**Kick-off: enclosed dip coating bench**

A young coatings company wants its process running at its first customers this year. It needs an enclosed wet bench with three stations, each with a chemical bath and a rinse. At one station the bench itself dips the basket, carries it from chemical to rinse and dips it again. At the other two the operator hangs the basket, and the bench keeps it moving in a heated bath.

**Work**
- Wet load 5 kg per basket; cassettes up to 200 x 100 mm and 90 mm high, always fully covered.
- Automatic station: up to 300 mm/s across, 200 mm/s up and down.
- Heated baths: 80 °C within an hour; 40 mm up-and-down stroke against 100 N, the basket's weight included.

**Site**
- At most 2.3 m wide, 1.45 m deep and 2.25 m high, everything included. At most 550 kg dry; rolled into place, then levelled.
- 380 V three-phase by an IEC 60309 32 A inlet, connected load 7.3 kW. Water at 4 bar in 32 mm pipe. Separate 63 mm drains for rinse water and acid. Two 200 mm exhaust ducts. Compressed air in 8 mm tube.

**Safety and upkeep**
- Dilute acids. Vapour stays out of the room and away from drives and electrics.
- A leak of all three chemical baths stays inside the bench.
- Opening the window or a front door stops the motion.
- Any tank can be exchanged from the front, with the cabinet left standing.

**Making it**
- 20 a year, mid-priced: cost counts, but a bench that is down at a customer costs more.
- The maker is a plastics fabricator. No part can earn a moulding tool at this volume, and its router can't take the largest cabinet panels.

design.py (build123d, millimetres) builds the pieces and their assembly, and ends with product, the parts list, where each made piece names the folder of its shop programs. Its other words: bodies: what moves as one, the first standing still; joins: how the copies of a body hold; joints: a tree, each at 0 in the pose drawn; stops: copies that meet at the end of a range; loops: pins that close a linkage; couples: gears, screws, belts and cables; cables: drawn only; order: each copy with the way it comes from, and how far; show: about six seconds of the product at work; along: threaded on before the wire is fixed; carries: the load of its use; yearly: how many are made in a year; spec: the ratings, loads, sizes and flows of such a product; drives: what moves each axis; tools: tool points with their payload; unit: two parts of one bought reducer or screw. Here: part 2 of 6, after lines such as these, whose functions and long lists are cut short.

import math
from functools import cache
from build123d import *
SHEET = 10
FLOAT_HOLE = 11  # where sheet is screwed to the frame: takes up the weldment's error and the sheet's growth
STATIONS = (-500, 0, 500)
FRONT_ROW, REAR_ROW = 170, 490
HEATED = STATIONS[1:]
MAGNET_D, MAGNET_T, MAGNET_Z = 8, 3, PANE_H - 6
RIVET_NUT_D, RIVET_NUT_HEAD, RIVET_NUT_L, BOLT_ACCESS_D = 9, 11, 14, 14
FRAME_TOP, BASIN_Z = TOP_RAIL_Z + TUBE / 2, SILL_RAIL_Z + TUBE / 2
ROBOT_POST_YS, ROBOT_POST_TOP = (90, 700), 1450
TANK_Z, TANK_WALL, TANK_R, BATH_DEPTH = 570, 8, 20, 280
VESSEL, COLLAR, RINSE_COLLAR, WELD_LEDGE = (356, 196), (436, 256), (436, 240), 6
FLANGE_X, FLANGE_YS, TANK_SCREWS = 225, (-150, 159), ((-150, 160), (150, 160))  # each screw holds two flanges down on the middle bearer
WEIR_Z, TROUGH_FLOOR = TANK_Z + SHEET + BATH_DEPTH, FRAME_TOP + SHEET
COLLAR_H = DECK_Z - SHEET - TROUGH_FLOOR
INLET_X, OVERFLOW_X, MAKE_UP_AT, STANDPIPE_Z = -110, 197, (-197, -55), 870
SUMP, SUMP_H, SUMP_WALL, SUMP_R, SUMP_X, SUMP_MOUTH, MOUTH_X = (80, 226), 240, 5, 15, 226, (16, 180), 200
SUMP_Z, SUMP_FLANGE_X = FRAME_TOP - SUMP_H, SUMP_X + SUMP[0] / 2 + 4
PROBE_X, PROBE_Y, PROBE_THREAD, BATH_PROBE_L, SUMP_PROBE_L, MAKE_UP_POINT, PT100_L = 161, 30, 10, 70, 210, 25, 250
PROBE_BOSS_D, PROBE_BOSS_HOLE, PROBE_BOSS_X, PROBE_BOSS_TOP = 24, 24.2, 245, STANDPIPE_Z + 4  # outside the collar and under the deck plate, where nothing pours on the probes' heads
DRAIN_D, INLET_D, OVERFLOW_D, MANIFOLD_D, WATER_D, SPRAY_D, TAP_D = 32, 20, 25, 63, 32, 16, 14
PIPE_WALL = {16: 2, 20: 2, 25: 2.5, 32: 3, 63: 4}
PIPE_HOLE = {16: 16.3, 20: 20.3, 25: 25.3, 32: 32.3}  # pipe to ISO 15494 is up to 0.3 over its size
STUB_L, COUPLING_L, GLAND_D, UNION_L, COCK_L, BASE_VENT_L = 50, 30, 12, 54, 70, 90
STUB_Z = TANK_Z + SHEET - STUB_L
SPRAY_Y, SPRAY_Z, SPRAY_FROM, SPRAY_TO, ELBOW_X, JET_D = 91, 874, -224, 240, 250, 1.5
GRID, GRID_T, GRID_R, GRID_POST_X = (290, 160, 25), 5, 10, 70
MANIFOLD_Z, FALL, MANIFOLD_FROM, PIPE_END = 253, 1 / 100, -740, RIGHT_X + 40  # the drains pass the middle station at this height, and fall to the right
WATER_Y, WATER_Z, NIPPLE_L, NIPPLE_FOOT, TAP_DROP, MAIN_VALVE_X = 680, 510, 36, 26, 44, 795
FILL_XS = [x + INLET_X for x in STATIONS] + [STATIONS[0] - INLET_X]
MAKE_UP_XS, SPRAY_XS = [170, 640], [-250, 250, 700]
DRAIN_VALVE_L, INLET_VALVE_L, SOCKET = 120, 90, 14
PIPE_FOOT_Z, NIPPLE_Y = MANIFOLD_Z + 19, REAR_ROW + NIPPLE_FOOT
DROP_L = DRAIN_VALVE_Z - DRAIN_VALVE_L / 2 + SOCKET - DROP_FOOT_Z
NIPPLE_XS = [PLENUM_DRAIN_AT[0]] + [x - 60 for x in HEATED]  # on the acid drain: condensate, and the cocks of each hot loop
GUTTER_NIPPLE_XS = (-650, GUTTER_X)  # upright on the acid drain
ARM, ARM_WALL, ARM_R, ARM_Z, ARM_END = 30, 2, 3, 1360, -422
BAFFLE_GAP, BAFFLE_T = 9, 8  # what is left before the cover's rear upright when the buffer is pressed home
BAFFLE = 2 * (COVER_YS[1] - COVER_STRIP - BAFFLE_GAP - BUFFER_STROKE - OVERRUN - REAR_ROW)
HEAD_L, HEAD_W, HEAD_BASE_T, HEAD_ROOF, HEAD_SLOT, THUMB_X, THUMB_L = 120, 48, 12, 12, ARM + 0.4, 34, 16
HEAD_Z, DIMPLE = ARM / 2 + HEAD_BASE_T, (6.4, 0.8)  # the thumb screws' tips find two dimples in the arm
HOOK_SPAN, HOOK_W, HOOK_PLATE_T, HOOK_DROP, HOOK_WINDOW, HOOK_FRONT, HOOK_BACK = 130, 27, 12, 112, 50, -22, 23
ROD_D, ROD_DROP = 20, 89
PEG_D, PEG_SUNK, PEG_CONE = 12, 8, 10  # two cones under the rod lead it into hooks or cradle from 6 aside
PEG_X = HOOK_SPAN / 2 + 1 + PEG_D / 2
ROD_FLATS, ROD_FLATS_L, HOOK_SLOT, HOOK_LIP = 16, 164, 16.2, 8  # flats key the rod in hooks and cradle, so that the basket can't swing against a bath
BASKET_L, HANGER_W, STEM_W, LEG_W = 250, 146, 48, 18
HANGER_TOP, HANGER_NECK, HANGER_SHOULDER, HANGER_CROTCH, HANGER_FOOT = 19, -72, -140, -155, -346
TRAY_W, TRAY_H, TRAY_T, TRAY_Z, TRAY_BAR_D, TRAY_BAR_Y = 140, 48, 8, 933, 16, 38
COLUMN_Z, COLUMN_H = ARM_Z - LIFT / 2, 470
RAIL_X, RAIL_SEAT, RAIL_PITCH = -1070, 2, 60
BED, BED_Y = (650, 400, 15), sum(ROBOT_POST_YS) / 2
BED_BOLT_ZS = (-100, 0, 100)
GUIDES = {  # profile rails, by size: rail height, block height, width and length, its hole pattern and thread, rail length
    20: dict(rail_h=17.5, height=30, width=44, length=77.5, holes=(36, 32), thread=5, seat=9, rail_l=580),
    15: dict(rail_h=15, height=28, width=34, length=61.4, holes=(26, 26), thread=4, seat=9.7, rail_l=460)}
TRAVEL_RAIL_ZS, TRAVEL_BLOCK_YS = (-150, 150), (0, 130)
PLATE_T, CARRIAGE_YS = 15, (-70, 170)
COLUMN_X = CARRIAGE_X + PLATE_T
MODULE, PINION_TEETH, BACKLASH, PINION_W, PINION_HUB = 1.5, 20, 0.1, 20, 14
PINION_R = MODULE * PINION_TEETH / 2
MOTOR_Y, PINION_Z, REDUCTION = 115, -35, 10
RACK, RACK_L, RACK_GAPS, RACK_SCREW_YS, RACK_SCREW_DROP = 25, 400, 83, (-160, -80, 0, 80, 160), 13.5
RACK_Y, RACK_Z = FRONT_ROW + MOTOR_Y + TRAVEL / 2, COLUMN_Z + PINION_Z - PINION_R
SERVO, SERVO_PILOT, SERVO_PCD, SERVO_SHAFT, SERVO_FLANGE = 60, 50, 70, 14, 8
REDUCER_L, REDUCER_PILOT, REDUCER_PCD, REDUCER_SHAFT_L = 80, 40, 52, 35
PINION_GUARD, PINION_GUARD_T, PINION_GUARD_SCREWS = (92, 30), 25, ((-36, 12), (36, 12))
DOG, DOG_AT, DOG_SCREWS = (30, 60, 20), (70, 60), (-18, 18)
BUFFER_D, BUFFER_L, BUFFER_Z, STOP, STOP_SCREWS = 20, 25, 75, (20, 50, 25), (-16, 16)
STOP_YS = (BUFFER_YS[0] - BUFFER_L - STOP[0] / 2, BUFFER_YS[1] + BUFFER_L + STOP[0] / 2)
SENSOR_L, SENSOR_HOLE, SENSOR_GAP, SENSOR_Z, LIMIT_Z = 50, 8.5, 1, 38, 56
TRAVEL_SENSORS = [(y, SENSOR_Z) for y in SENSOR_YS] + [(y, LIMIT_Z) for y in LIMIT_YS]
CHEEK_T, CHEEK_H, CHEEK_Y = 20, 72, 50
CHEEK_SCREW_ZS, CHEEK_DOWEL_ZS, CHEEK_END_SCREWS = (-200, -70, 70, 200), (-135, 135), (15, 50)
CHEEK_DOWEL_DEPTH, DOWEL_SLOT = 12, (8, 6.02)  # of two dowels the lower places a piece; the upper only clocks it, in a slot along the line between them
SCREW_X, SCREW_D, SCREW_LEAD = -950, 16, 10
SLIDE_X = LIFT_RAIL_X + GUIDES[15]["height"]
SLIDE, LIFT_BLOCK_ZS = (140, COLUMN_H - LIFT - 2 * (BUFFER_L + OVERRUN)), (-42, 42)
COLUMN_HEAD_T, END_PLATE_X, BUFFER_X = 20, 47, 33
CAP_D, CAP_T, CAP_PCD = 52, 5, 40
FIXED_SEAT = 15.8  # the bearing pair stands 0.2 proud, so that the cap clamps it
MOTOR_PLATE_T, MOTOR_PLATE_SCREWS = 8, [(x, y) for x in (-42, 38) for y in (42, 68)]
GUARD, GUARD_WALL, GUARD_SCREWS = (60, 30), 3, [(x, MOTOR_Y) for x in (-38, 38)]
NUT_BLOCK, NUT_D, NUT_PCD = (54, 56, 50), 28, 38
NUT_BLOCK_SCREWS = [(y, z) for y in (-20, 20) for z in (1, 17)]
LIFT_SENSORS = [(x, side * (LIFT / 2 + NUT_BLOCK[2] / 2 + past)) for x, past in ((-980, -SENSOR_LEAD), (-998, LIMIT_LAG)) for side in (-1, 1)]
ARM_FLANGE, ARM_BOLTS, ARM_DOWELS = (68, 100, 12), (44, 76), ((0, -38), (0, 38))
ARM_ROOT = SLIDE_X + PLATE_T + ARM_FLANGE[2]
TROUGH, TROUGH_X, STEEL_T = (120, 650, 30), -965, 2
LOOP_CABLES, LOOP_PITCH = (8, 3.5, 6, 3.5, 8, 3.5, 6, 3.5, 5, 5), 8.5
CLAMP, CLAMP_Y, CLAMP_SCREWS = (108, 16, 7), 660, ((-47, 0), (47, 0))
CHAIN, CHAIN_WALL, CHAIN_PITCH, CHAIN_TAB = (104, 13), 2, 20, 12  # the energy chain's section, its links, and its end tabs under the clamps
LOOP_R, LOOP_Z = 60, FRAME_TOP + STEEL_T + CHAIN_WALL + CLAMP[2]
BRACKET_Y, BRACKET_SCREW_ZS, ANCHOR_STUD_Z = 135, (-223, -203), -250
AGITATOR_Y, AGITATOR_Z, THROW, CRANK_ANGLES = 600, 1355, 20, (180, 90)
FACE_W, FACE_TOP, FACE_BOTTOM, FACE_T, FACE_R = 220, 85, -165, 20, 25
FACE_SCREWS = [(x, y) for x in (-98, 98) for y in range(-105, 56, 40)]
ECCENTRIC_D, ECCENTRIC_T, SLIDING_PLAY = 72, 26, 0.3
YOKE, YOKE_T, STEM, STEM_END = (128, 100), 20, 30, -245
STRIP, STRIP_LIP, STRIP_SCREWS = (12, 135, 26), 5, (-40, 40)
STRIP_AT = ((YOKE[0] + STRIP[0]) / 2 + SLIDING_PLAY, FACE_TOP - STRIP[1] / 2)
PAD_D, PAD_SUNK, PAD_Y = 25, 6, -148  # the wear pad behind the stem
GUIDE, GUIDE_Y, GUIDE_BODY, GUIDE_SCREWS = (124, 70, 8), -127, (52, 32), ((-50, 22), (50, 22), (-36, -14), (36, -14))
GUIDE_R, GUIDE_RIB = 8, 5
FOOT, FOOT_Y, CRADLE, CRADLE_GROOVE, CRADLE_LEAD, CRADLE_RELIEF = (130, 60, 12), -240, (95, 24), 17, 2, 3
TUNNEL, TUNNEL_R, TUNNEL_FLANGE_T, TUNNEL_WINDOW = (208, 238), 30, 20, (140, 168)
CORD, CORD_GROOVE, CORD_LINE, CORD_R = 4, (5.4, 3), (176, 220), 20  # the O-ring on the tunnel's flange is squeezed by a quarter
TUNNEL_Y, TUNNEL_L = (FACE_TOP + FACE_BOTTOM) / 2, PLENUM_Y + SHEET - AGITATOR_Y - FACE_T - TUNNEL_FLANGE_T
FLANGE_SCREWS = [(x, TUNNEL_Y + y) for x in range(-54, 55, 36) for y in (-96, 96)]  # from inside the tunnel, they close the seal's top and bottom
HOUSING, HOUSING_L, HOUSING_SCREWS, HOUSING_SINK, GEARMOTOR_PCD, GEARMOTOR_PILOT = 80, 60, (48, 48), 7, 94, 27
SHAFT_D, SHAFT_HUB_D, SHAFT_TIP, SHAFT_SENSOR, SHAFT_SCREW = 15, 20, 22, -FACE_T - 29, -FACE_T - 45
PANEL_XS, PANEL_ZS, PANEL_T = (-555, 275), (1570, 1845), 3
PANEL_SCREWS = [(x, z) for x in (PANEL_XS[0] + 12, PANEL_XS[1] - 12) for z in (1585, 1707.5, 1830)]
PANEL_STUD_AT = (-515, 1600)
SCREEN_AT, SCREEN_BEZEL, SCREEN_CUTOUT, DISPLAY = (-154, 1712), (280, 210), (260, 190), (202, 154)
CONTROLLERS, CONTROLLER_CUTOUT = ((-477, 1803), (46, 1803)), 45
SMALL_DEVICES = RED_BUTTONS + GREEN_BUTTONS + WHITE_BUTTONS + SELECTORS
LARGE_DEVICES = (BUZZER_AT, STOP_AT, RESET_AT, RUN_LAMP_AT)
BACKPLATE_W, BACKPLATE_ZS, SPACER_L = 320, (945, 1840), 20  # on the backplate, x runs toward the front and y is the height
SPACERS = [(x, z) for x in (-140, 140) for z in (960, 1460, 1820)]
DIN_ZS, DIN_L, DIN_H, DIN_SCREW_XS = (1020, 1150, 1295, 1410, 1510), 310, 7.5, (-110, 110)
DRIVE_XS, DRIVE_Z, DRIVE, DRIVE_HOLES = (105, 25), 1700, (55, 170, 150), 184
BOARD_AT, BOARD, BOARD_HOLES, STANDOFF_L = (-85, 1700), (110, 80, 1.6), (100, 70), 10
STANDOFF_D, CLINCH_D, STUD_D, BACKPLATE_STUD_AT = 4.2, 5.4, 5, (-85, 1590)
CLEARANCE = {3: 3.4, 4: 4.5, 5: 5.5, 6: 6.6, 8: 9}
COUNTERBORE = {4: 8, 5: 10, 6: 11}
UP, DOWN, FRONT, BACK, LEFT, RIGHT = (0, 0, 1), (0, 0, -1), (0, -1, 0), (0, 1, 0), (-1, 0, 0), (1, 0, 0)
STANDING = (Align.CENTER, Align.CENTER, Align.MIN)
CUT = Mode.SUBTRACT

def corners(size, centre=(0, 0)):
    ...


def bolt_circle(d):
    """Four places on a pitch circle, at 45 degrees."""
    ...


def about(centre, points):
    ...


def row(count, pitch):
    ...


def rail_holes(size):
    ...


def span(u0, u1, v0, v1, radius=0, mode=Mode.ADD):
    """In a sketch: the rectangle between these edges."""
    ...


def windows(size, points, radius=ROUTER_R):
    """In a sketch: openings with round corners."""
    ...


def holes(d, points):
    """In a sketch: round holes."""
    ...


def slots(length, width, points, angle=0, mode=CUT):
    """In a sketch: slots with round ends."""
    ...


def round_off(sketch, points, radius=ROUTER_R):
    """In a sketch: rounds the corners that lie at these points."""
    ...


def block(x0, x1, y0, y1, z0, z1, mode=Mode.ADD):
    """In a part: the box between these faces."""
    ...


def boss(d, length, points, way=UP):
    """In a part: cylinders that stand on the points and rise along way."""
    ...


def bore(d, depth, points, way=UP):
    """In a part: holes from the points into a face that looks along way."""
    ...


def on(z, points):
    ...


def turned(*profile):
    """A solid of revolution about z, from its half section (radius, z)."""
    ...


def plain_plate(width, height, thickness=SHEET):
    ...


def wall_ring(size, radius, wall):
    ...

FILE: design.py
def flange_outline(end=FLANGE_X):
    """In a sketch: the floor of the overflow trough, by which a tank hangs."""
    span(-FLANGE_X, end, *FLANGE_YS, 10)
    windows(VESSEL, [(0, 0)], TANK_R)
    holes(FLOAT_HOLE, TANK_SCREWS)


def make_tank_flange():
    with BuildPart() as part:
        with BuildSketch():
            flange_outline()
            holes(PIPE_HOLE[OVERFLOW_D], [(OVERFLOW_X, 0)])
        extrude(amount=SHEET)
    return part.part


def make_sump_flange():
    """For a heated bath: at one end it roofs the sump, with its mouth and the probes' bosses; standpipe and make-up water are at the other."""
    with BuildPart() as part:
        with BuildSketch():
            flange_outline(SUMP_FLANGE_X)
            windows(SUMP_MOUTH, [(MOUTH_X, 0)])
            holes(PROBE_BOSS_HOLE, [(PROBE_BOSS_X, -PROBE_Y), (PROBE_BOSS_X, PROBE_Y)])
            holes(PIPE_HOLE[OVERFLOW_D], [(-OVERFLOW_X, 0)])
            holes(PIPE_HOLE[INLET_D], [MAKE_UP_AT])
        extrude(amount=SHEET)
    return part.part


def make_sump():
    """Takes up what a basket displaces, and keeps the pump's inlet deep under the surface, so that it draws no air."""
    with BuildPart() as part:
        extrude(wall_ring(SUMP, SUMP_R, SUMP_WALL), SUMP_H)
    return part.part


def make_sump_floor():
    with BuildPart() as part:
        with BuildSketch():
            RectangleRounded(*SUMP, SUMP_R)
            holes(PIPE_HOLE[OVERFLOW_D], [(0, 0)])
        extrude(amount=SHEET)
    return part.part


SPRAY_H = SPRAY_Z - TROUGH_FLOOR


def collar(size, d=0, depth=0):
    with BuildPart() as part:
        extrude(wall_ring(size, TANK_R, TANK_WALL), COLLAR_H)
        if d:
            bore(d, depth, [(size[0] / 2, y, SPRAY_H) for y in (-SPRAY_Y, SPRAY_Y)], RIGHT)
    return part.part


def make_rinse_collar():
    """It stands behind the front gutter; the spray bars pass through both its ends."""
    return collar(RINSE_COLLAR, PIPE_HOLE[SPRAY_D], RINSE_COLLAR[0])


def make_bath_collar():
    """For the cold bath: its probes' cables leave through two glands."""
    return collar(COLLAR, GLAND_D, TANK_WALL)


def make_hot_collar():
    return collar(COLLAR)


GRID_SLOTS = (120, 8, [(u, 0) for u in row(9, 28)], 90)


def make_floor_grid():
    """Spreads the inflow. Polypropylene floats, so a thumb screw holds it down; it lifts out for cleaning."""
    length, width, height = GRID
    with BuildPart() as part:
        with BuildSketch(Plane.XZ):
            span(-length / 2, length / 2, -height, height, GRID_R + GRID_T)
            span(GRID_T - length / 2, length / 2 - GRID_T, -height, height - GRID_T, GRID_R, CUT)
            span(-length, length, -height, 0, mode=CUT)
        extrude(amount=width / 2, both=True)
        with BuildSketch(Plane.XY.offset(height)):
            slots(*GRID_SLOTS, mode=Mode.ADD)
        extrude(amount=-GRID_T, mode=CUT)
        bore(CLEARANCE[6], GRID_T, [(GRID_POST_X, 0, height)])
    return part.part


def tapped_post(length):
    with BuildPart() as part:
        Cylinder(15, length, align=STANDING)
        bore(6, length, [(0, 0, length)])
    return part.part


def make_grid_post():
    return tapped_post(GRID[2] - GRID_T)


def make_probe_bridge():
    """On the cold bath's weir, above its notches."""
    with BuildPart() as part:
        with BuildSketch():
            span(-11, VESSEL[0] / 2 - PROBE_X, -PROBE_Y - 18, PROBE_Y + 18, 3)
            holes(PROBE_THREAD, [(0, -PROBE_Y), (0, PROBE_Y)])
        extrude(amount=SHEET)
    return part.part


PROBE_BORE, PROBE_TAP_L = 8.5, 14


def make_probe_boss():
    """A heated bath's probe hangs through it into the sump, where every loss shows."""
    length = PROBE_BOSS_TOP - FRAME_TOP
    with BuildPart() as part:
        Cylinder(PROBE_BOSS_D / 2, length, align=STANDING)
        bore(PROBE_BORE, length, [(0, 0, length)])
        bore(PROBE_THREAD, PROBE_TAP_L, [(0, 0, length)])
    return part.part


def pipe(d, length, branches=(), side_branches=()):
    """Along z from 0, with (diameter, place) of the holes in its +x side and in its -y side."""
    with BuildPart() as part:
        with BuildSketch():
            Circle(d / 2)
            Circle(d / 2 - PIPE_WALL[d], mode=CUT)
        extrude(amount=length)
        for size, z in branches:
            bore(size, d / 2, [(d / 2, 0, z)], RIGHT)
        for size, z in side_branches:
            bore(size, d / 2, [(0, -d / 2, z)], FRONT)
    return part.part


def make_drain_stub():
    return pipe(DRAIN_D, STUB_L)


def make_inlet_stub():
    return pipe(INLET_D, STUB_L)


def make_return_stub():
    return pipe(OVERFLOW_D, STUB_L)


def make_overflow_pipe():
    return pipe(OVERFLOW_D, TROUGH_FLOOR - STUB_Z)


def make_standpipe():
    """A heated bath that is overfilled spills into it, below the collar's edge."""
    return pipe(OVERFLOW_D, STANDPIPE_Z - STUB_Z)


def make_riser():
    """With the overflow above it, it is long enough to bend as the drain grows."""
    return pipe(OVERFLOW_D, STUB_Z + 2 * SOCKET - UNION_L - PIPE_FOOT_Z)


def make_drop_pipe():
    return pipe(DRAIN_D, DROP_L)


def make_nipple():
    return pipe(INLET_D, NIPPLE_L)


def make_base_vent():
    """Stands on the plenum's floor, so that no condensate runs down it."""
    return pipe(MANIFOLD_D, BASE_VENT_L)


RINSE_RISER_XS, ACID_RISER_XS = [x + OVERFLOW_X for x in STATIONS], [STATIONS[0] - OVERFLOW_X] + [x + OVERFLOW_X for x in HEATED]
WATER_TAP_XS = FILL_XS + MAKE_UP_XS + SPRAY_XS
SPRAY_JETS = [(JET_D, x - SPRAY_FROM) for x in row(11, 28)]


def branches(d, xs, rise=MANIFOLD_D / 2 - PIPE_WALL[MANIFOLD_D]):
    """The holes in a falling drain for pipes of this size, which pass its wall so far above its axis."""
    return [(PIPE_HOLE[d], round((x - MANIFOLD_FROM) * math.hypot(1, FALL) - FALL * rise, 1)) for x in xs]


def make_rinse_drain():
    return pipe(MANIFOLD_D, PIPE_END - MANIFOLD_FROM, branches(DRAIN_D, STATIONS) + branches(OVERFLOW_D, RINSE_RISER_XS))


def make_acid_drain():
    upright = branches(DRAIN_D, STATIONS) + branches(OVERFLOW_D, ACID_RISER_XS) + branches(INLET_D, GUTTER_NIPPLE_XS)
    return pipe(MANIFOLD_D, PIPE_END - MANIFOLD_FROM, upright, branches(INLET_D, NIPPLE_XS, rise=0))


def make_water_manifold():
    """Behind the main valve; a moulded saddle is fused over each of its holes."""
    return pipe(WATER_D, MAIN_VALVE_X - DRAIN_VALVE_L / 2 + SOCKET - MANIFOLD_FROM, [(TAP_D, x - MANIFOLD_FROM) for x in WATER_TAP_XS])


WATER_INLET_X = MAIN_VALVE_X + DRAIN_VALVE_L / 2 - SOCKET


def make_water_inlet():
    return pipe(WATER_D, PIPE_END - WATER_INLET_X)


def make_spray_bar():
    return pipe(SPRAY_D, SPRAY_TO - SPRAY_FROM, SPRAY_JETS)


def pipe_plug(d):
    inside = d / 2 - 1.15 * PIPE_WALL[d]  # a pipe's wall may be that much thicker
    return turned((0, -8), (inside - 0.5, -8), (inside, -7.5), (inside, 0), (d / 2, 0), (d / 2, 3.5), (d / 2 - 0.5, 4), (0, 4))


def make_drain_plug():
    return pipe_plug(MANIFOLD_D)


def make_water_plug():
    return pipe_plug(WATER_D)


def make_spray_plug():
    return pipe_plug(SPRAY_D)


# ======== Travel axis. Upright plates have x along the travel, y up and z toward the chamber

def in_bed(points):
    return [(y - BED_Y, z) for y, z in points]


BED_BOLTS = [(y, z) for y in ROBOT_POST_YS for z in BED_BOLT_ZS]
RACK_SCREWS = [(RACK_Y + y, PINION_Z - PINION_R - RACK_SCREW_DROP) for y in RACK_SCREW_YS]
STOP_BOLTS = [(y, BUFFER_Z + z) for y in STOP_YS for z in STOP_SCREWS]
TRAVEL_BLOCKS = [(y, z) for y in TRAVEL_BLOCK_YS for z in TRAVEL_RAIL_ZS]
TRAVEL_BLOCK_SCREWS = [p for centre in TRAVEL_BLOCKS for p in corners(GUIDES[20]["holes"], centre)]
CHEEK_SCREWS = [(y, z) for y in (-CHEEK_Y, CHEEK_Y) for z in CHEEK_SCREW_ZS]
CHEEK_DOWELS = [(y, z) for y in (-CHEEK_Y, CHEEK_Y) for z in CHEEK_DOWEL_ZS]
REDUCER_SCREWS = about((MOTOR_Y, PINION_Z), bolt_circle(REDUCER_PCD))
HOOD_SCREWS = about((MOTOR_Y, PINION_Z), PINION_GUARD_SCREWS)


def make_travel_bed():
    """Each rail lies against the lower shoulder of its seat. Rack and pinion guard off, four holes let a key through to the reducer's screws."""
    length, height, thickness = BED
    with BuildPart() as part:
        with BuildSketch():
            RectangleRounded(length, height, 8)
            holes(8, in_bed(BED_BOLTS))
            holes(SENSOR_HOLE, in_bed(TRAVEL_SENSORS))
            holes(10, in_bed(about((FRONT_ROW, 0), REDUCER_SCREWS)))
            holes(6, in_bed(RACK_SCREWS + STOP_BOLTS))
            holes(5, [(y, z) for y in rail_holes(20) for z in TRAVEL_RAIL_ZS])
        extrude(amount=thickness)
        for z in TRAVEL_RAIL_ZS:
            block(-length / 2, length / 2, z - 10, z + 12, thickness - RAIL_SEAT, thickness, CUT)
    return part.part


def make_travel_carriage():
    with BuildPart() as part:
        with BuildSketch():
            span(*CARRIAGE_YS, -COLUMN_H / 2, COLUMN_H / 2, 6)
            holes(REDUCER_PILOT, [(MOTOR_Y, PINION_Z)])
            holes(CLEARANCE[5], TRAVEL_BLOCK_SCREWS + REDUCER_SCREWS + HOOD_SCREWS + about(DOG_AT, [(0, z) for z in DOG_SCREWS]))
            holes(CLEARANCE[6], CHEEK_SCREWS)
            holes(6, CHEEK_DOWELS)
            holes(5, [(BRACKET_Y, z) for z in BRACKET_SCREW_ZS])
        extrude(amount=PLATE_T)
        bore(COUNTERBORE[6], 7, on(0, CHEEK_SCREWS), DOWN)
        bore(9, 6, on(0, REDUCER_SCREWS), DOWN)
        chamfer(part.edges().filter_by(GeomType.CIRCLE).filter_by(lambda e: abs(e.radius - REDUCER_PILOT / 2) < 0.01).sort_by(Axis.Z)[-1], 0.5)
    return part.part


def make_rack():
    """Along x, its pitch line on the x axis and its teeth toward +y."""
    slope, pitch = math.tan(math.radians(20)), math.pi * MODULE
    top, root = (pitch + BACKLASH) / 4 + MODULE * slope, (pitch + BACKLASH) / 4 - 1.25 * MODULE * slope
    with BuildPart() as part:
        with BuildSketch():
            span(-RACK_L / 2, RACK_L / 2, MODULE - RACK, MODULE)
            with Locations(*[(x, 0) for x in row(RACK_GAPS, pitch)]):
                Polygon((-top, MODULE), (-root, -1.25 * MODULE), (root, -1.25 * MODULE), (top, MODULE), align=None, mode=CUT)
            holes(CLEARANCE[6], [(x, -RACK_SCREW_DROP) for x in RACK_SCREW_YS])
        extrude(amount=RACK)
        bore(COUNTERBORE[6], 7, [(x, -RACK_SCREW_DROP, RACK) for x in RACK_SCREW_YS])
    return part.part


KEY, KEYWAY_TO, HUB_D = 5, 9.3, 26


def make_pinion():
    """Hub first along z; a keyway toward +x and a set screw opposite."""
    base, root, tip = PINION_R * math.cos(math.radians(20)), PINION_R - 1.25 * MODULE, PINION_R + MODULE

    def involute(r):
        return math.degrees(math.sqrt((r / base) ** 2 - 1) - math.acos(base / r))

    def half_tooth(r):
        return math.degrees((math.pi * MODULE - BACKLASH) / 4 / PINION_R) + involute(PINION_R) - involute(max(r, base))

    def flank(r, side):
        return Vector(r, 0).rotate(Axis.Z, side * half_tooth(r))

    radii = [base + (tip - base) * k / 4 for k in range(5)]
    with BuildPart() as part:
        with BuildSketch() as tooth:
            with BuildLine():
                Polyline(flank(base, 1), flank(root - 1, 1), flank(root - 1, -1), flank(base, -1))
                Spline(*[flank(r, -1) for r in radii])
                ThreePointArc(flank(tip, -1), (tip, 0), flank(tip, 1))
                Spline(*[flank(r, 1) for r in radii])
            make_face()
        with BuildSketch(Plane.XY.offset(PINION_HUB)) as wheel:
            Circle(root)
            with PolarLocations(0, PINION_TEETH):
                add(tooth.sketch)
        extrude(wheel.sketch, PINION_W)
        boss(HUB_D, PINION_HUB, [(0, 0, 0)])
        bore(SERVO_SHAFT, PINION_HUB + PINION_W, [(0, 0, 0)], DOWN)
        block(0, KEYWAY_TO, -KEY / 2, KEY / 2, 0, PINION_HUB + PINION_W, CUT)
        bore(4, HUB_D / 2, [(-HUB_D / 2, 0, PINION_HUB / 2)], LEFT)
    return part.part


def make_pinion_guard():
    """An arch over the pinion that runs just above the rack, drawn from the pinion's axis."""
    (width, top), arch, foot = PINION_GUARD, PINION_R + MODULE + 2.5, MODULE + 2.5 - PINION_R
    with BuildPart() as part:
        with BuildSketch():
            span(-width / 2, width / 2, foot, top, 5)
            holes(2 * arch, [(0, 0)])
            span(-arch, arch, foot, 0, mode=CUT)
            holes(5, PINION_GUARD_SCREWS)
        extrude(amount=PINION_GUARD_T)
    return part.part


def make_travel_dog():
    with BuildPart() as part:
        Box(*DOG, align=STANDING)
        bore(5, 15, [(0, z, DOG[2]) for z in DOG_SCREWS])
    return part.part


def make_stop_block():
    with BuildPart() as part:
        Box(*STOP, align=STANDING)
        bore(CLEARANCE[6], STOP[2], [(0, z, STOP[2]) for z in STOP_SCREWS])
        bore(COUNTERBORE[6], 7, [(0, z, STOP[2]) for z in STOP_SCREWS])
        bore(6, STOP[0], [(STOP[0] / 2, 0, STOP[2] / 2)], RIGHT)
    return part.part


TROUGH_SLOTS = (11, CLEARANCE[6], [(0, y - BED_Y) for y in ROBOT_POST_YS], 90)


def make_cable_trough():
    """Along y, with the floor's underside on z = 0."""
    width, length, height = TROUGH
    with BuildPart() as part:
        with BuildSketch(Plane.XZ):
            span(-width / 2, width / 2, 0, 2 * height, 2 * STEEL_T)
            span(STEEL_T - width / 2, width / 2 - STEEL_T, STEEL_T, 2 * height, STEEL_T, CUT)
            span(-width, width, height, 2 * height, mode=CUT)
        extrude(amount=length / 2, both=True)
        with BuildSketch():
            slots(*TROUGH_SLOTS, mode=Mode.ADD)
        extrude(amount=STEEL_T, mode=CUT)
        bore(CLINCH_D, STEEL_T, on(STEEL_T, about((0, CLAMP_Y - BED_Y), CLAMP_SCREWS)))
    return part.part


LOOP_LANES = row(len(LOOP_CABLES), LOOP_PITCH)[::-1]


def make_cable_clamp():
    """One half of a strain relief; each groove is a little smaller than its cable."""
    length, width, height = CLAMP
    with BuildPart() as part:
        with BuildSketch():
            RectangleRounded(length, width, 3)
            holes(CLEARANCE[4], CLAMP_SCREWS)
        extrude(amount=height)
        for x, d in zip(LOOP_LANES, LOOP_CABLES):
            bore(d - 0.4, width, [(x, width / 2, height)], BACK)
    return part.part


ANCHOR_Z = LOOP_Z + 2 * LOOP_R + CLAMP[2] + CHAIN_WALL
ANCHOR = (TROUGH[0], 50, COLUMN_Z + BRACKET_SCREW_ZS[1] + 12 - ANCHOR_Z)


def make_cable_anchor():
    """An angle that carries the energy chain's moving end; its heel lies on the y axis."""
    reach, width, height = ANCHOR
    with BuildPart() as part:
        with BuildSketch(Plane.XZ):
            span(0, 2 * reach, 0, 2 * height, 2 * STEEL_T)
            span(STEEL_T, 2 * reach, STEEL_T, 2 * height, STEEL_T, CUT)
            span(0, reach, 0, height, mode=Mode.INTERSECT)
        extrude(amount=width / 2, both=True)
        bore(CLEARANCE[5], STEEL_T, [(STEEL_T, 0, COLUMN_Z + z - ANCHOR_Z) for z in BRACKET_SCREW_ZS], RIGHT)
        bore(STUD_D, STEEL_T, [(STEEL_T, 0, COLUMN_Z + ANCHOR_STUD_Z - ANCHOR_Z)], RIGHT)
        bore(CLINCH_D, STEEL_T, on(STEEL_T, about((TROUGH_X - COLUMN_X, 0), CLAMP_SCREWS)))
    return part.part


# ======== Lift axis

END_SCREWS = [(COLUMN_X - SCREW_X + x, y) for x in CHEEK_END_SCREWS for y in (-CHEEK_Y, CHEEK_Y)]
LIFT_BLOCKS = [(y, z) for y in (-CHEEK_Y, CHEEK_Y) for z in LIFT_BLOCK_ZS]
LIFT_BLOCK_SCREWS = [p for centre in LIFT_BLOCKS for p in corners(GUIDES[15]["holes"], centre)]


def make_cheek():
    """One side of the column; a lift rail lies on its edge, against a shoulder."""
    with BuildPart() as part:
        Box(CHEEK_T, COLUMN_H, CHEEK_H + RAIL_SEAT, align=STANDING)
        block(-7.5, CHEEK_T / 2, -COLUMN_H / 2, COLUMN_H / 2, CHEEK_H, CHEEK_H + RAIL_SEAT, CUT)
        bore(4, 15, [(0, z, CHEEK_H) for z in rail_holes(15)])
        bore(6, 18, [(0, z, 0) for z in CHEEK_SCREW_ZS], DOWN)
        bore(6, CHEEK_DOWEL_DEPTH, [(0, CHEEK_DOWEL_ZS[0], 0)], DOWN)
        with BuildSketch():
            slots(*DOWEL_SLOT, [(0, CHEEK_DOWEL_ZS[1])], 90, Mode.ADD)
        extrude(amount=CHEEK_DOWEL_DEPTH, mode=CUT)
        for side, way in ((-1, FRONT), (1, BACK)):
            bore(6, 18, [(0, side * COLUMN_H / 2, x) for x in CHEEK_END_SCREWS], way)
        bore(SENSOR_HOLE, CHEEK_T, [(CHEEK_T / 2, z, x - COLUMN_X) for x, z in LIFT_SENSORS], RIGHT)
    return part.part


def seat(part, d, depth, z):
    """In a part: a bearing seat on the z axis, with its lead-in."""
    bore(d, depth, [(0, 0, z)])
    chamfer(part.edges().filter_by(GeomType.CIRCLE).filter_by(lambda e: abs(e.radius - d / 2) < 0.01).sort_by(Axis.Z)[-1], 0.5)


def make_column_head():
    """Holds the pair of 7001 bearings from which the ball screw hangs."""
    with BuildPart() as part:
        with BuildSketch():
            span(COLUMN_X - SCREW_X, END_PLATE_X, -CHEEK_Y - CHEEK_T / 2, MOTOR_Y - SERVO / 2 - 7, 4)
            holes(24, [(0, 0)])
            holes(CLEARANCE[6], END_SCREWS)
            holes(6, [(BUFFER_X, 0)])
            holes(5, MOTOR_PLATE_SCREWS)
            holes(4, bolt_circle(CAP_PCD))
        extrude(amount=COLUMN_HEAD_T)
        bore(COUNTERBORE[6], 7, on(COLUMN_HEAD_T, END_SCREWS))
        seat(part, 28, FIXED_SEAT, COLUMN_HEAD_T)
    return part.part


def make_column_foot():
    """Its seat is bored right through: the 6000 bearing, fast on the screw, floats in it by 3 either way."""
    with BuildPart() as part:
        with BuildSketch():
            span(COLUMN_X - SCREW_X, END_PLATE_X, -CHEEK_Y - CHEEK_T / 2, CHEEK_Y + CHEEK_T / 2, 4)
            holes(CLEARANCE[6], END_SCREWS)
            holes(6, [(BUFFER_X, 0)])
        extrude(amount=PLATE_T)
        seat(part, 26, PLATE_T, PLATE_T)
    return part.part


def make_bearing_cap():
    with BuildPart() as part:
        add(turned((12, 0), (CAP_D / 2, 0), (CAP_D / 2, CAP_T - 0.5), (CAP_D / 2 - 0.5, CAP_T), (12, CAP_T)))
        bore(CLEARANCE[4], CAP_T, on(CAP_T, bolt_circle(CAP_PCD)))
    return part.part


def make_motor_plate():
    """Slides on its slots to tension the belt."""
    with BuildPart() as part:
        with BuildSketch():
            span(-52, END_PLATE_X, 30, MOTOR_Y + SERVO / 2 + 5, 4)
            holes(SERVO_PILOT, [(0, MOTOR_Y)])
            holes(5, about((0, MOTOR_Y), bolt_circle(SERVO_PCD)) + GUARD_SCREWS)
            slots(11.5, CLEARANCE[5], MOTOR_PLATE_SCREWS, 90)
        extrude(amount=MOTOR_PLATE_T)
    return part.part


def make_belt_guard():
    """A hood over both pulleys, drawn from the screw's axis; it stands on the motor plate."""
    width, height = GUARD
    with BuildPart() as part:
        with BuildSketch(), Locations((0, MOTOR_Y / 2)):
            SlotCenterToCenter(MOTOR_Y, width, rotation=90)
        extrude(amount=height)
        fillet(part.faces().sort_by(Axis.Z)[-1].edges(), GUARD_WALL)
        with BuildSketch():
            slots(GUARD_SCREWS[1][0] - GUARD_SCREWS[0][0] + 16, 16, [(0, MOTOR_Y)], mode=Mode.ADD)
            holes(CLEARANCE[5], GUARD_SCREWS)
        extrude(amount=GUARD_WALL)
        with BuildSketch(), Locations((0, MOTOR_Y / 2)):
            SlotCenterToCenter(MOTOR_Y, width - 2 * GUARD_WALL, rotation=90)
        extrude(amount=height - GUARD_WALL, mode=CUT)
    return part.part


def make_nut_block():
    back, width, height = NUT_BLOCK
    with BuildPart() as part:
        block(-back, SLIDE_X - SCREW_X, -width / 2, width / 2, -height / 2, height / 2)
        bore(NUT_D, height, [(0, 0, height / 2)])
        chamfer(part.edges().filter_by(GeomType.CIRCLE).sort_by(Axis.Z)[0], 0.5)
        bore(5, 15, on(-height / 2, bolt_circle(NUT_PCD)), DOWN)
        bore(6, 17, [(SLIDE_X - SCREW_X, y, z) for y, z in NUT_BLOCK_SCREWS], RIGHT)
    return part.part


def make_lift_carriage():
    with BuildPart() as part:
        with BuildSketch():
            RectangleRounded(*SLIDE, 4)
            holes(CLEARANCE[4], LIFT_BLOCK_SCREWS)
            holes(CLEARANCE[6], NUT_BLOCK_SCREWS)
            holes(8, corners(ARM_BOLTS))
            holes(6, ARM_DOWELS)
        extrude(amount=PLATE_T)
        bore(COUNTERBORE[4], 7, on(PLATE_T, LIFT_BLOCK_SCREWS))
        bore(COUNTERBORE[6], 7, on(PLATE_T, NUT_BLOCK_SCREWS))
    return part.part


def make_arm_flange():
    with BuildPart() as part:
        with BuildSketch():
            RectangleRounded(*ARM_FLANGE[:2], 6)
            holes(CLEARANCE[8], corners(ARM_BOLTS))
            holes(6, ARM_DOWELS[:1])
            slots(*DOWEL_SLOT, ARM_DOWELS[1:], 90)
        extrude(amount=ARM_FLANGE[2])
    return part.part


def make_baffle():
    """Floats on the arm inside the slot cover, and stops the basket's splashes. Elsewhere the exhaust draws air in through the slot."""
    with BuildPart() as part:
        with BuildSketch():
            RectangleRounded(BAFFLE, BAFFLE, 15)
            windows((HEAD_SLOT, HEAD_SLOT), [(0, 0)], ARM_R)
        extrude(amount=BAFFLE_T)
    return part.part



def make_arm():
    with BuildPart() as part:
        extrude(wall_ring((ARM, ARM), ARM_R, ARM_WALL), ARM_END - ARM_ROOT)
        bore(*DIMPLE, [(0, ARM / 2, STATIONS[0] + x - ARM_ROOT) for x in (-THUMB_X, THUMB_X)], BACK)
    return part.part


def make_head_cover():
    """A channel over the arm, drawn from the arm's axis."""
    top = HEAD_SLOT - ARM / 2 + HEAD_ROOF
    with BuildPart() as part:
        block(-HEAD_L / 2, HEAD_L / 2, -HEAD_W / 2, HEAD_W / 2, -ARM / 2, top)
        block(-HEAD_L / 2, HEAD_L / 2, -HEAD_SLOT / 2, HEAD_SLOT / 2, -ARM / 2, HEAD_SLOT - ARM / 2, CUT)
        bore(6, HEAD_ROOF, [(x, 0, top) for x in (-THUMB_X, THUMB_X)])
    return part.part


def make_head_base():
    return plain_plate(HOOK_SPAN, HEAD_W, HEAD_BASE_T)


def make_hook_plate():
    """The web between the two hooks."""
    return plain_plate(HOOK_SPAN - 2 * HOOK_W, HOOK_WINDOW - HEAD_Z, HOOK_PLATE_T)


def make_hook():
    """A J in one piece, drawn from the rod's axis: x toward the rear, y up."""
    half, seat_y, foot, top = HOOK_SLOT / 2, -ROD_D / 2, ROD_DROP - HOOK_DROP, ROD_DROP - HEAD_Z
    with BuildPart() as part:
        with BuildSketch() as sketch:
            span(HOOK_FRONT, HOOK_BACK, foot, HOOK_LIP)
            span(half, HOOK_BACK, foot, top)
            span(-half, half, seat_y, HOOK_LIP, mode=CUT)
            round_off(sketch, [(HOOK_FRONT, foot)], 10)
            round_off(sketch, [(-half, seat_y), (half, seat_y)], 4)
            round_off(sketch, [(-half, HOOK_LIP)], 2)
        extrude(amount=HOOK_W)
    return part.part


def make_basket_rod():
    with BuildPart() as part:
        Cylinder(ROD_D / 2, BASKET_L)
        with Locations(*[(x, 0, 0) for x in row(2, ROD_FLATS + ROD_D)]):
            Box(ROD_D, ROD_D, ROD_FLATS_L, mode=CUT)
        bore(PEG_D, PEG_SUNK, [(0, -ROD_D / 2, z) for z in (-PEG_X, PEG_X)], FRONT)
        bore(6, 20, [(0, 0, BASKET_L / 2)])
        bore(6, 20, [(0, 0, -BASKET_L / 2)], DOWN)
    return part.part


def make_rod_peg():  # centres the rod along hooks or cradle, and keeps it there
    return turned((0, -PEG_SUNK), (PEG_D / 2, -PEG_SUNK), (PEG_D / 2, 0), (0.5, PEG_CONE), (0, PEG_CONE))

def make_hanger():
    """A stem that widens into two legs, drawn from the rod's axis."""
    half = [(STEM_W / 2, HANGER_TOP), (STEM_W / 2, HANGER_NECK), (HANGER_W / 2, HANGER_SHOULDER), (HANGER_W / 2, HANGER_FOOT),
            (HANGER_W / 2 - LEG_W, HANGER_FOOT), (HANGER_W / 2 - LEG_W, HANGER_CROTCH)]
    with BuildPart() as part:
        with BuildSketch() as sketch:
            Polygon(*[(-u, v) for u, v in half], *half[::-1], align=None)
            for corner, radius in ((0, 8), (1, 30), (2, 30), (5, 8)):
                u, v = half[corner]
                round_off(sketch, [(-u, v), (u, v)], radius)
            holes(CLEARANCE[6], [(0, 0)])
        extrude(amount=SHEET)
    return part.part


def make_tray_side():
    with BuildPart() as part:
        with BuildSketch():
            span(-BASKET_L / 2, BASKET_L / 2, 0, TRAY_H)
            windows((52, 20), [(-63, 17), (63, 17)])
        extrude(amount=TRAY_T)
    return part.part


def make_tray_end():
    with BuildPart() as part:
        with BuildSketch():
            span(TRAY_T - TRAY_W / 2, TRAY_W / 2 - TRAY_T, 0, TRAY_H)
            windows((40, 20), [(0, 17)])
            holes(TRAY_BAR_D, [(-TRAY_BAR_Y, 0), (TRAY_BAR_Y, 0)])  # half seats keep the bars, and the work, low
        extrude(amount=TRAY_T)
    return part.part


def make_tray_bar():  # the cassettes stand on two of these
    with BuildPart() as part:
        Cylinder(TRAY_BAR_D / 2, BASKET_L)
    return part.part



def make_tunnel():  # keeps the motor in the rear bay's air
    with BuildPart() as part:
        extrude(wall_ring(TUNNEL, TUNNEL_R, SHEET), TUNNEL_L)
    return part.part


def make_tunnel_flange():
    """Its faced front is the O-ring's seat. Screws from the chamber end blind outside the ring; those from the tunnel pass inside it."""
    with BuildPart() as part:
        with BuildSketch():
            span(-FACE_W / 2, FACE_W / 2, FACE_BOTTOM, FACE_TOP, FACE_R)
            windows(TUNNEL_WINDOW, [(0, TUNNEL_Y)], 10)
            holes(CLEARANCE[5], FLANGE_SCREWS)
        extrude(amount=TUNNEL_FLANGE_T)
        bore(5, 16, on(TUNNEL_FLANGE_T, FACE_SCREWS))
    return part.part


STRIP_FIXINGS = [(side * STRIP_AT[0], STRIP_AT[1] + y) for side in (-1, 1) for y in STRIP_SCREWS]


def make_agitator_plate():
    with BuildPart() as part:
        with BuildSketch() as sketch:
            span(-FACE_W / 2, FACE_W / 2, FACE_BOTTOM, FACE_TOP)
            round_off(sketch, [(-FACE_W / 2, FACE_BOTTOM), (FACE_W / 2, FACE_BOTTOM)], FACE_R)
            holes(SHAFT_D + 1, [(0, 0)])
            holes(CLEARANCE[5], FACE_SCREWS + corners(HOUSING_SCREWS))
        extrude(amount=FACE_T)
        bore(5, 16, on(FACE_T, about((0, GUIDE_Y), GUIDE_SCREWS) + STRIP_FIXINGS))
        bore(PAD_D, PAD_SUNK, [(0, PAD_Y, FACE_T)])
        bore(COUNTERBORE[5], HOUSING_SINK, on(FACE_T, corners(HOUSING_SCREWS)))
        groove = wall_ring([side + CORD_GROOVE[0] for side in CORD_LINE], CORD_R + CORD_GROOVE[0] / 2, CORD_GROOVE[0])
        extrude(Pos(0, TUNNEL_Y) * groove, CORD_GROOVE[1], mode=CUT)
        bore(5, 16, on(0, FLANGE_SCREWS), DOWN)
        bore(26, 9, [(0, 0, 0)], DOWN)  # the lip seal's seat
    return part.part


def make_yoke_strip():
    """Its lip, toward -x, holds the yoke's head back against the basket's overhang, 180 or more above the pad."""
    width, length, height = STRIP
    with BuildPart() as part:
        Box(*STRIP, align=STANDING)
        block(-width / 2 - STRIP_LIP, 0, -length / 2, length / 2, YOKE_T + 2 * SLIDING_PLAY, height)
        bore(CLEARANCE[5], height, [(0, y, height) for y in STRIP_SCREWS])
    return part.part


def make_wear_pad():  # the stem keeps it in its pocket
    r, height = PAD_D / 2 - 0.1, PAD_SUNK + SLIDING_PLAY - 0.05
    return turned((0, 0), (r, 0), (r, height - 0.5), (r - 0.5, height), (0, height))


def make_yoke():
    with BuildPart() as part:
        with BuildSketch() as sketch:
            RectangleRounded(*YOKE, 8)
            span(-STEM / 2, STEM / 2, STEM_END, 0)
            round_off(sketch, [(-STEM / 2, -YOKE[1] / 2), (STEM / 2, -YOKE[1] / 2)], 6)
            slots(ECCENTRIC_D + 2 * THROW + 2, ECCENTRIC_D + SLIDING_PLAY, [(0, 0)])
        extrude(amount=YOKE_T)
    return part.part


ECCENTRIC_BACK, ECCENTRIC_SCREW_R, ECCENTRIC_SCREW_Z = 2, 22, SHAFT_TIP - 9


def make_eccentric():
    """Drawn from the disc's centre; the shaft enters the back, one throw toward -x, and a cross screw pins it."""
    with BuildPart() as part:
        add(turned((0, 0), (ECCENTRIC_D / 2, 0), (ECCENTRIC_D / 2, ECCENTRIC_T - 1), (ECCENTRIC_D / 2 - 1, ECCENTRIC_T), (0, ECCENTRIC_T)))
        bore(SHAFT_D, SHAFT_TIP - ECCENTRIC_BACK, [(-THROW, 0, 0)], DOWN)
        rim = [(ECCENTRIC_D / 2, 0, ECCENTRIC_SCREW_Z - ECCENTRIC_BACK)]
        bore(5.2, ECCENTRIC_D, rim, RIGHT)
        bore(9, ECCENTRIC_D / 2 + THROW - ECCENTRIC_SCREW_R, rim, RIGHT)
    return part.part


def make_stem_guide():
    """A ribbed bridge over the stem."""
    (width, height, base), (body, depth) = GUIDE, GUIDE_BODY
    with BuildPart() as part:
        with BuildSketch():
            RectangleRounded(width, height, GUIDE_R)
            holes(CLEARANCE[5], GUIDE_SCREWS)
        extrude(amount=base)
        Box(body, height, depth, align=STANDING)
        for y in (-13, 13):
            block(-body / 2, body / 2, y - 4.5, y + 4.5, depth - GUIDE_RIB, depth, CUT)
        Box(STEM + 2 * SLIDING_PLAY, height, YOKE_T + 2 * SLIDING_PLAY, align=STANDING, mode=CUT)
    return part.part


def make_cradle_back():
    return plain_plate(*FOOT)


CRADLE_Y = AGITATOR_Y - SLIDING_PLAY - YOKE_T - FOOT[2]
CRADLE_ROD_Y = FOOT_Y - FOOT[1] / 2 + CRADLE[1] - CRADLE_GROOVE + ROD_D / 2


def make_cradle():
    """Lies level, from its back edge toward -y; the flats of the basket's rod drop into the groove."""
    (reach, thickness), half = CRADLE, HOOK_SLOT / 2
    flank = [(half, thickness - CRADLE_GROOVE), (half, thickness - CRADLE_LEAD), (half + CRADLE_LEAD, thickness)]
    with BuildPart() as part:
        block(-FOOT[0] / 2, FOOT[0] / 2, -reach, 0, 0, thickness)
        with BuildSketch(Plane.YZ), Locations((REAR_ROW - CRADLE_Y, 0)):
            Polygon(*flank, *[(-u, v) for u, v in flank[::-1]], align=None)
        extrude(amount=FOOT[0] / 2, both=True, mode=CUT)
        block(-FOOT[0] / 2 + HOOK_W, FOOT[0] / 2 - HOOK_W, -reach, 0, 0, CRADLE_RELIEF, CUT)
    return part.part


def make_agitator_housing():  # for two 6002 bearings and the gearmotor's pilot
    with BuildPart() as part:
        with BuildSketch():
            Rectangle(HOUSING, HOUSING)
            holes(GEARMOTOR_PILOT, [(0, 0)])
        extrude(amount=HOUSING_L)
        seat(part, 32, 18, HOUSING_L)
        bore(5, 16, on(HOUSING_L, corners(HOUSING_SCREWS)))
        bore(5, 19, on(0, bolt_circle(GEARMOTOR_PCD)), DOWN)
        bore(8, HOUSING / 2, [(0, -HOUSING / 2, HOUSING_L + FACE_T + SHAFT_SENSOR)], FRONT)
        bore(6, HOUSING / 2, [(0, HOUSING / 2, HOUSING_L + FACE_T + SHAFT_SCREW)], BACK)  # lets a key through to the shaft's set screw
    return part.part


SHAFT_SHOULDER, SHAFT_END, GROOVE_D, CLIP_T, MOTOR_BORE = -FACE_T - 18, 4 - FACE_T - HOUSING_L, 14.3, 1, 31


def make_agitator_shaft():
    """Its bearing seat is k6. A cross hole takes the eccentric's screw, the sensor reads a flat, and the motor's shaft enters the back."""
    r, hub = SHAFT_D / 2, SHAFT_HUB_D / 2
    with BuildPart() as part:
        add(turned((0, SHAFT_END), (hub - 0.5, SHAFT_END), (hub, SHAFT_END + 0.5), (hub, SHAFT_SHOULDER), (r, SHAFT_SHOULDER), (r, -FACE_T),
                   (GROOVE_D / 2, -FACE_T), (GROOVE_D / 2, CLIP_T + 0.1 - FACE_T), (r, CLIP_T + 0.1 - FACE_T), (r, SHAFT_TIP - 1), (r - 1, SHAFT_TIP), (0, SHAFT_TIP)))
        bore(10, MOTOR_BORE, [(0, 0, SHAFT_END)], DOWN)
        bore(5, SHAFT_D, [(r, 0, ECCENTRIC_SCREW_Z)], RIGHT)
        block(-hub, 2 - hub, -r, r, SHAFT_SENSOR - 6, SHAFT_SENSOR + 6, CUT)
        bore(5, hub, [(hub, 0, SHAFT_SCREW)], RIGHT)
    return part.part


# ======== Panel and electrics

def make_control_panel():
    with BuildPart() as part:
        with BuildSketch():
            span(*PANEL_XS, *PANEL_ZS, 3)
            windows(SCREEN_CUTOUT, [SCREEN_AT], 1.5)
            windows((CONTROLLER_CUTOUT, CONTROLLER_CUTOUT), CONTROLLERS, 1.5)
            holes(16.3, SMALL_DEVICES)
            holes(22.4, LARGE_DEVICES)
            holes(CLEARANCE[5], PANEL_SCREWS)
            holes(STUD_D, [PANEL_STUD_AT])
        extrude(amount=PANEL_T)
    return part.part


DRIVE_SCREWS = [(x, DRIVE_Z + side * DRIVE_HOLES / 2) for x in DRIVE_XS for side in (-1, 1)]
DIN_SCREWS = [(x, z) for z in DIN_ZS for x in DIN_SCREW_XS]


def make_backplate():
    with BuildPart() as part:
        with BuildSketch():
            span(-BACKPLATE_W / 2, BACKPLATE_W / 2, *BACKPLATE_ZS, 5)
            slots(10, CLEARANCE[6], SPACERS, 90)
            holes(CLINCH_D, DRIVE_SCREWS + DIN_SCREWS)
            holes(STUD_D, [BACKPLATE_STUD_AT])
            holes(STANDOFF_D, corners(BOARD_HOLES, BOARD_AT))
        extrude(amount=STEEL_T)
    return part.part


def make_spacer():
    return tapped_post(SPACER_L)


def make_relay_board():  # releases the brake, and cuts each heater at low level
    with BuildPart() as part:
        with BuildSketch():
            Rectangle(*BOARD[:2])
            holes(3.2, corners(BOARD_HOLES))
        extrude(amount=BOARD[2])
    return part.part


# ======== Standard parts

def hex_socket(across, depth, z):
    """In a part: a key socket, down from z."""
    with BuildSketch(Plane.XY.offset(z)) as sketch:
        RegularPolygon(across / 2, 6, major_radius=False)
    extrude(sketch.sketch, -depth, mode=CUT)


def hexagon(across, z0, z1):
    """In a part: a hexagon on the z axis."""
    with BuildSketch(Plane.XY.offset(z0)) as sketch:
        RegularPolygon(across / 2, 6, major_radius=False)
    extrude(sketch.sketch, z1 - z0)


def shank(d, length):
    return (0, -length), (0.39 * d, -length), (d / 2, 0.11 * d - length), (d / 2, 0)


@cache
def make_cap_screw(d, length):
    head = {4: 7, 5: 8.5, 6: 10, 8: 13}[d] / 2
    with BuildPart() as part:
        add(turned(*shank(d, length), (head, 0), (head, 0.9 * d), (0.9 * head, d), (0, d)))
        hex_socket(0.78 * d, 0.55 * d, d)
    return part.part


@cache
def make_button_screw(d, length):
    head = {3: 5.7, 4: 7.6, 5: 9.5, 6: 10.5}[d] / 2
    with BuildPart() as part:
        add(turned(*shank(d, length), (head, 0), (head, 0.08 * d), (0.9 * head, 0.22 * d), (0.42 * head, 0.55 * d), (0, 0.55 * d)))
        hex_socket(0.6 * d, 0.35 * d, 0.55 * d)
    return part.part


@cache
def make_set_screw(d, length):
    with BuildPart() as part:
        add(turned(*shank(d, length), (0, 0)))
        hex_socket(d / 2, d / 2, 0)
    return part.part


@cache
def make_nut(d, across, height):
    with BuildPart() as part:
        hexagon(across, 0, height)
        bore(d, height, [(0, 0, height)])
    return part.part


@cache
def make_ring(inside, outside, width):
    """Washers, circlips, seals, standoffs and round nuts."""
    return turned((inside / 2, 0), (outside / 2, 0), (outside / 2, width), (inside / 2, width))


def make_rivet_nut():
    r = RIVET_NUT_D / 2
    return turned((3, -RIVET_NUT_L), (r, -RIVET_NUT_L), (r, r - RIVET_NUT_HEAD / 2), (RIVET_NUT_HEAD / 2, 0), (3.2, 0), (3.2, -5), (3, -5))


def make_clinch_nut():
    return turned((2, -0.9), (CLINCH_D / 2, -0.9), (CLINCH_D / 2, 0), (3.95, 0), (3.95, 2), (2, 2))


def make_stud():
    return turned((0, 0), (STUD_D / 2, 0), (STUD_D / 2, 11.4), (1.9, 12), (0, 12))


def make_weld_stud():
    return turned((0, 0), (4.5, 0), (4.5, 1), (STUD_D / 2, 1), (STUD_D / 2, 9.4), (1.9, 10), (0, 10))


def make_magnet():
    return turned((0, 0), (MAGNET_D / 2, 0), (MAGNET_D / 2, MAGNET_T), (0, MAGNET_T))


def make_tunnel_seal():
    with BuildPart() as part:
        with BuildSketch(mode=Mode.PRIVATE) as line:
            RectangleRounded(*CORD_LINE, CORD_R)
        path = line.sketch.wire()
        with BuildSketch(Plane(path @ 0, z_dir=path % 0)):
            Circle(CORD / 2)
        sweep(path=path)
    return part.part


def make_gland():
    with BuildPart() as part:
        add(turned((0, -8), (GLAND_D / 2, -8), (GLAND_D / 2, 5.5), (8.35, 5.5), (8.35, 16), (7.95, 17), (6, 22), (0, 22)))
        hexagon(15, 0, 3.5)
        bore(6.5, 30, [(0, 0, 22)])
    return part.part


def make_inner_ring(inside, outside, width):
    return make_ring(inside, inside + 0.32 * (outside - inside), width)


def make_outer_ring(inside, outside, width):
    return make_ring(inside + 0.32 * (outside - inside) + 0.1, outside, width)


FOOT_BEARING, FOOT_BALL_D = (10, 26, 8), 4.8


def ball_row(play=0.0):
    inside, outside, width = FOOT_BEARING
    with BuildPart() as part, Locations((0, 0, width / 2)):
        Torus((inside + outside) / 4, FOOT_BALL_D / 2 + play)
    return part.part


def make_foot_inner_ring():
    with BuildPart() as part:
        add(make_inner_ring(*FOOT_BEARING))
        add(ball_row(0.05), mode=CUT)
    return part.part


def make_foot_outer_ring():
    with BuildPart() as part:
        add(make_outer_ring(*FOOT_BEARING))
        add(ball_row())
    return part.part


def make_dowel():
    return turned((0, 0), (2.4, 0), (3, 0.6), (3, 19.4), (2.4, 20), (0, 20))


KEY_L, KEY_Z, KEY_SUNK = 25, REDUCER_SHAFT_L - 15, 3


def key_outline():
    with BuildSketch(Plane.YZ.offset(SERVO_SHAFT / 2 - KEY_SUNK)) as sketch:
        with Locations((0, KEY_Z)):
            SlotOverall(KEY_L, KEY, rotation=90)
    return sketch.sketch


def make_key():
    with BuildPart() as part:
        extrude(key_outline(), KEY)
    return part.part


def make_thumb_screw():
    with BuildPart() as part:
        add(turned(*shank(6, THUMB_L), (9, 0), (10, 1), (10, 9), (8, 11), (0, 11)))
        with PolarLocations(10.6, 12):
            Cylinder(1.4, 11, align=STANDING, mode=CUT)
    return part.part


def make_tube_insert(size, wall, radius):
    with BuildPart() as part:
        with BuildSketch():
            RectangleRounded(size, size, radius)
        extrude(amount=3)
        with BuildSketch():
            RectangleRounded(size - 2 * wall, size - 2 * wall, radius - wall)
        extrude(amount=-12)
    return part.part


# ======== Bought drive units

def rail_section(size, play=0.0):
    half, height = size / 2 + play, GUIDES[size]["rail_h"]
    side = [(half, 0), (half, 0.4 * height + play), (half - 2.5, 0.55 * height + play), (half - 2.5, 0.65 * height - play), (half, 0.8 * height - play), (half, height + play)]
    with BuildSketch(Plane.YZ) as sketch:
        Polygon(*side, *[(-u, v) for u, v in side[::-1]], align=None)
    return sketch.sketch


def make_rail(size):
    guide = GUIDES[size]
    with BuildPart() as part:
        extrude(rail_section(size), guide["rail_l"] / 2, both=True)
        mouths = [(x, 0, guide["rail_h"]) for x in rail_holes(size)]
        bore(CLEARANCE[guide["thread"]], guide["rail_h"], mouths)
        bore({20: 9.5, 15: 7.5}[size], guide["rail_h"] - guide["seat"], mouths)
    return part.part


def make_rail_block(size):
    guide = GUIDES[size]
    with BuildPart() as part:
        block(-0.33 * guide["length"], 0.33 * guide["length"], -guide["width"] / 2, guide["width"] / 2, 4.5, guide["height"])
        block(-guide["length"] / 2, guide["length"] / 2, 0.5 - guide["width"] / 2, guide["width"] / 2 - 0.5, 4.5, guide["height"] - 1)
        extrude(rail_section(size, 0.04), guide["length"], both=True, mode=CUT)
        bore(guide["thread"], guide["thread"] + 1, on(guide["height"], corners(guide["holes"])))
    return part.part


PLUG_REACH, POWER_PLUG_Z, ENCODER_PLUG_Z = 44, -40, 18
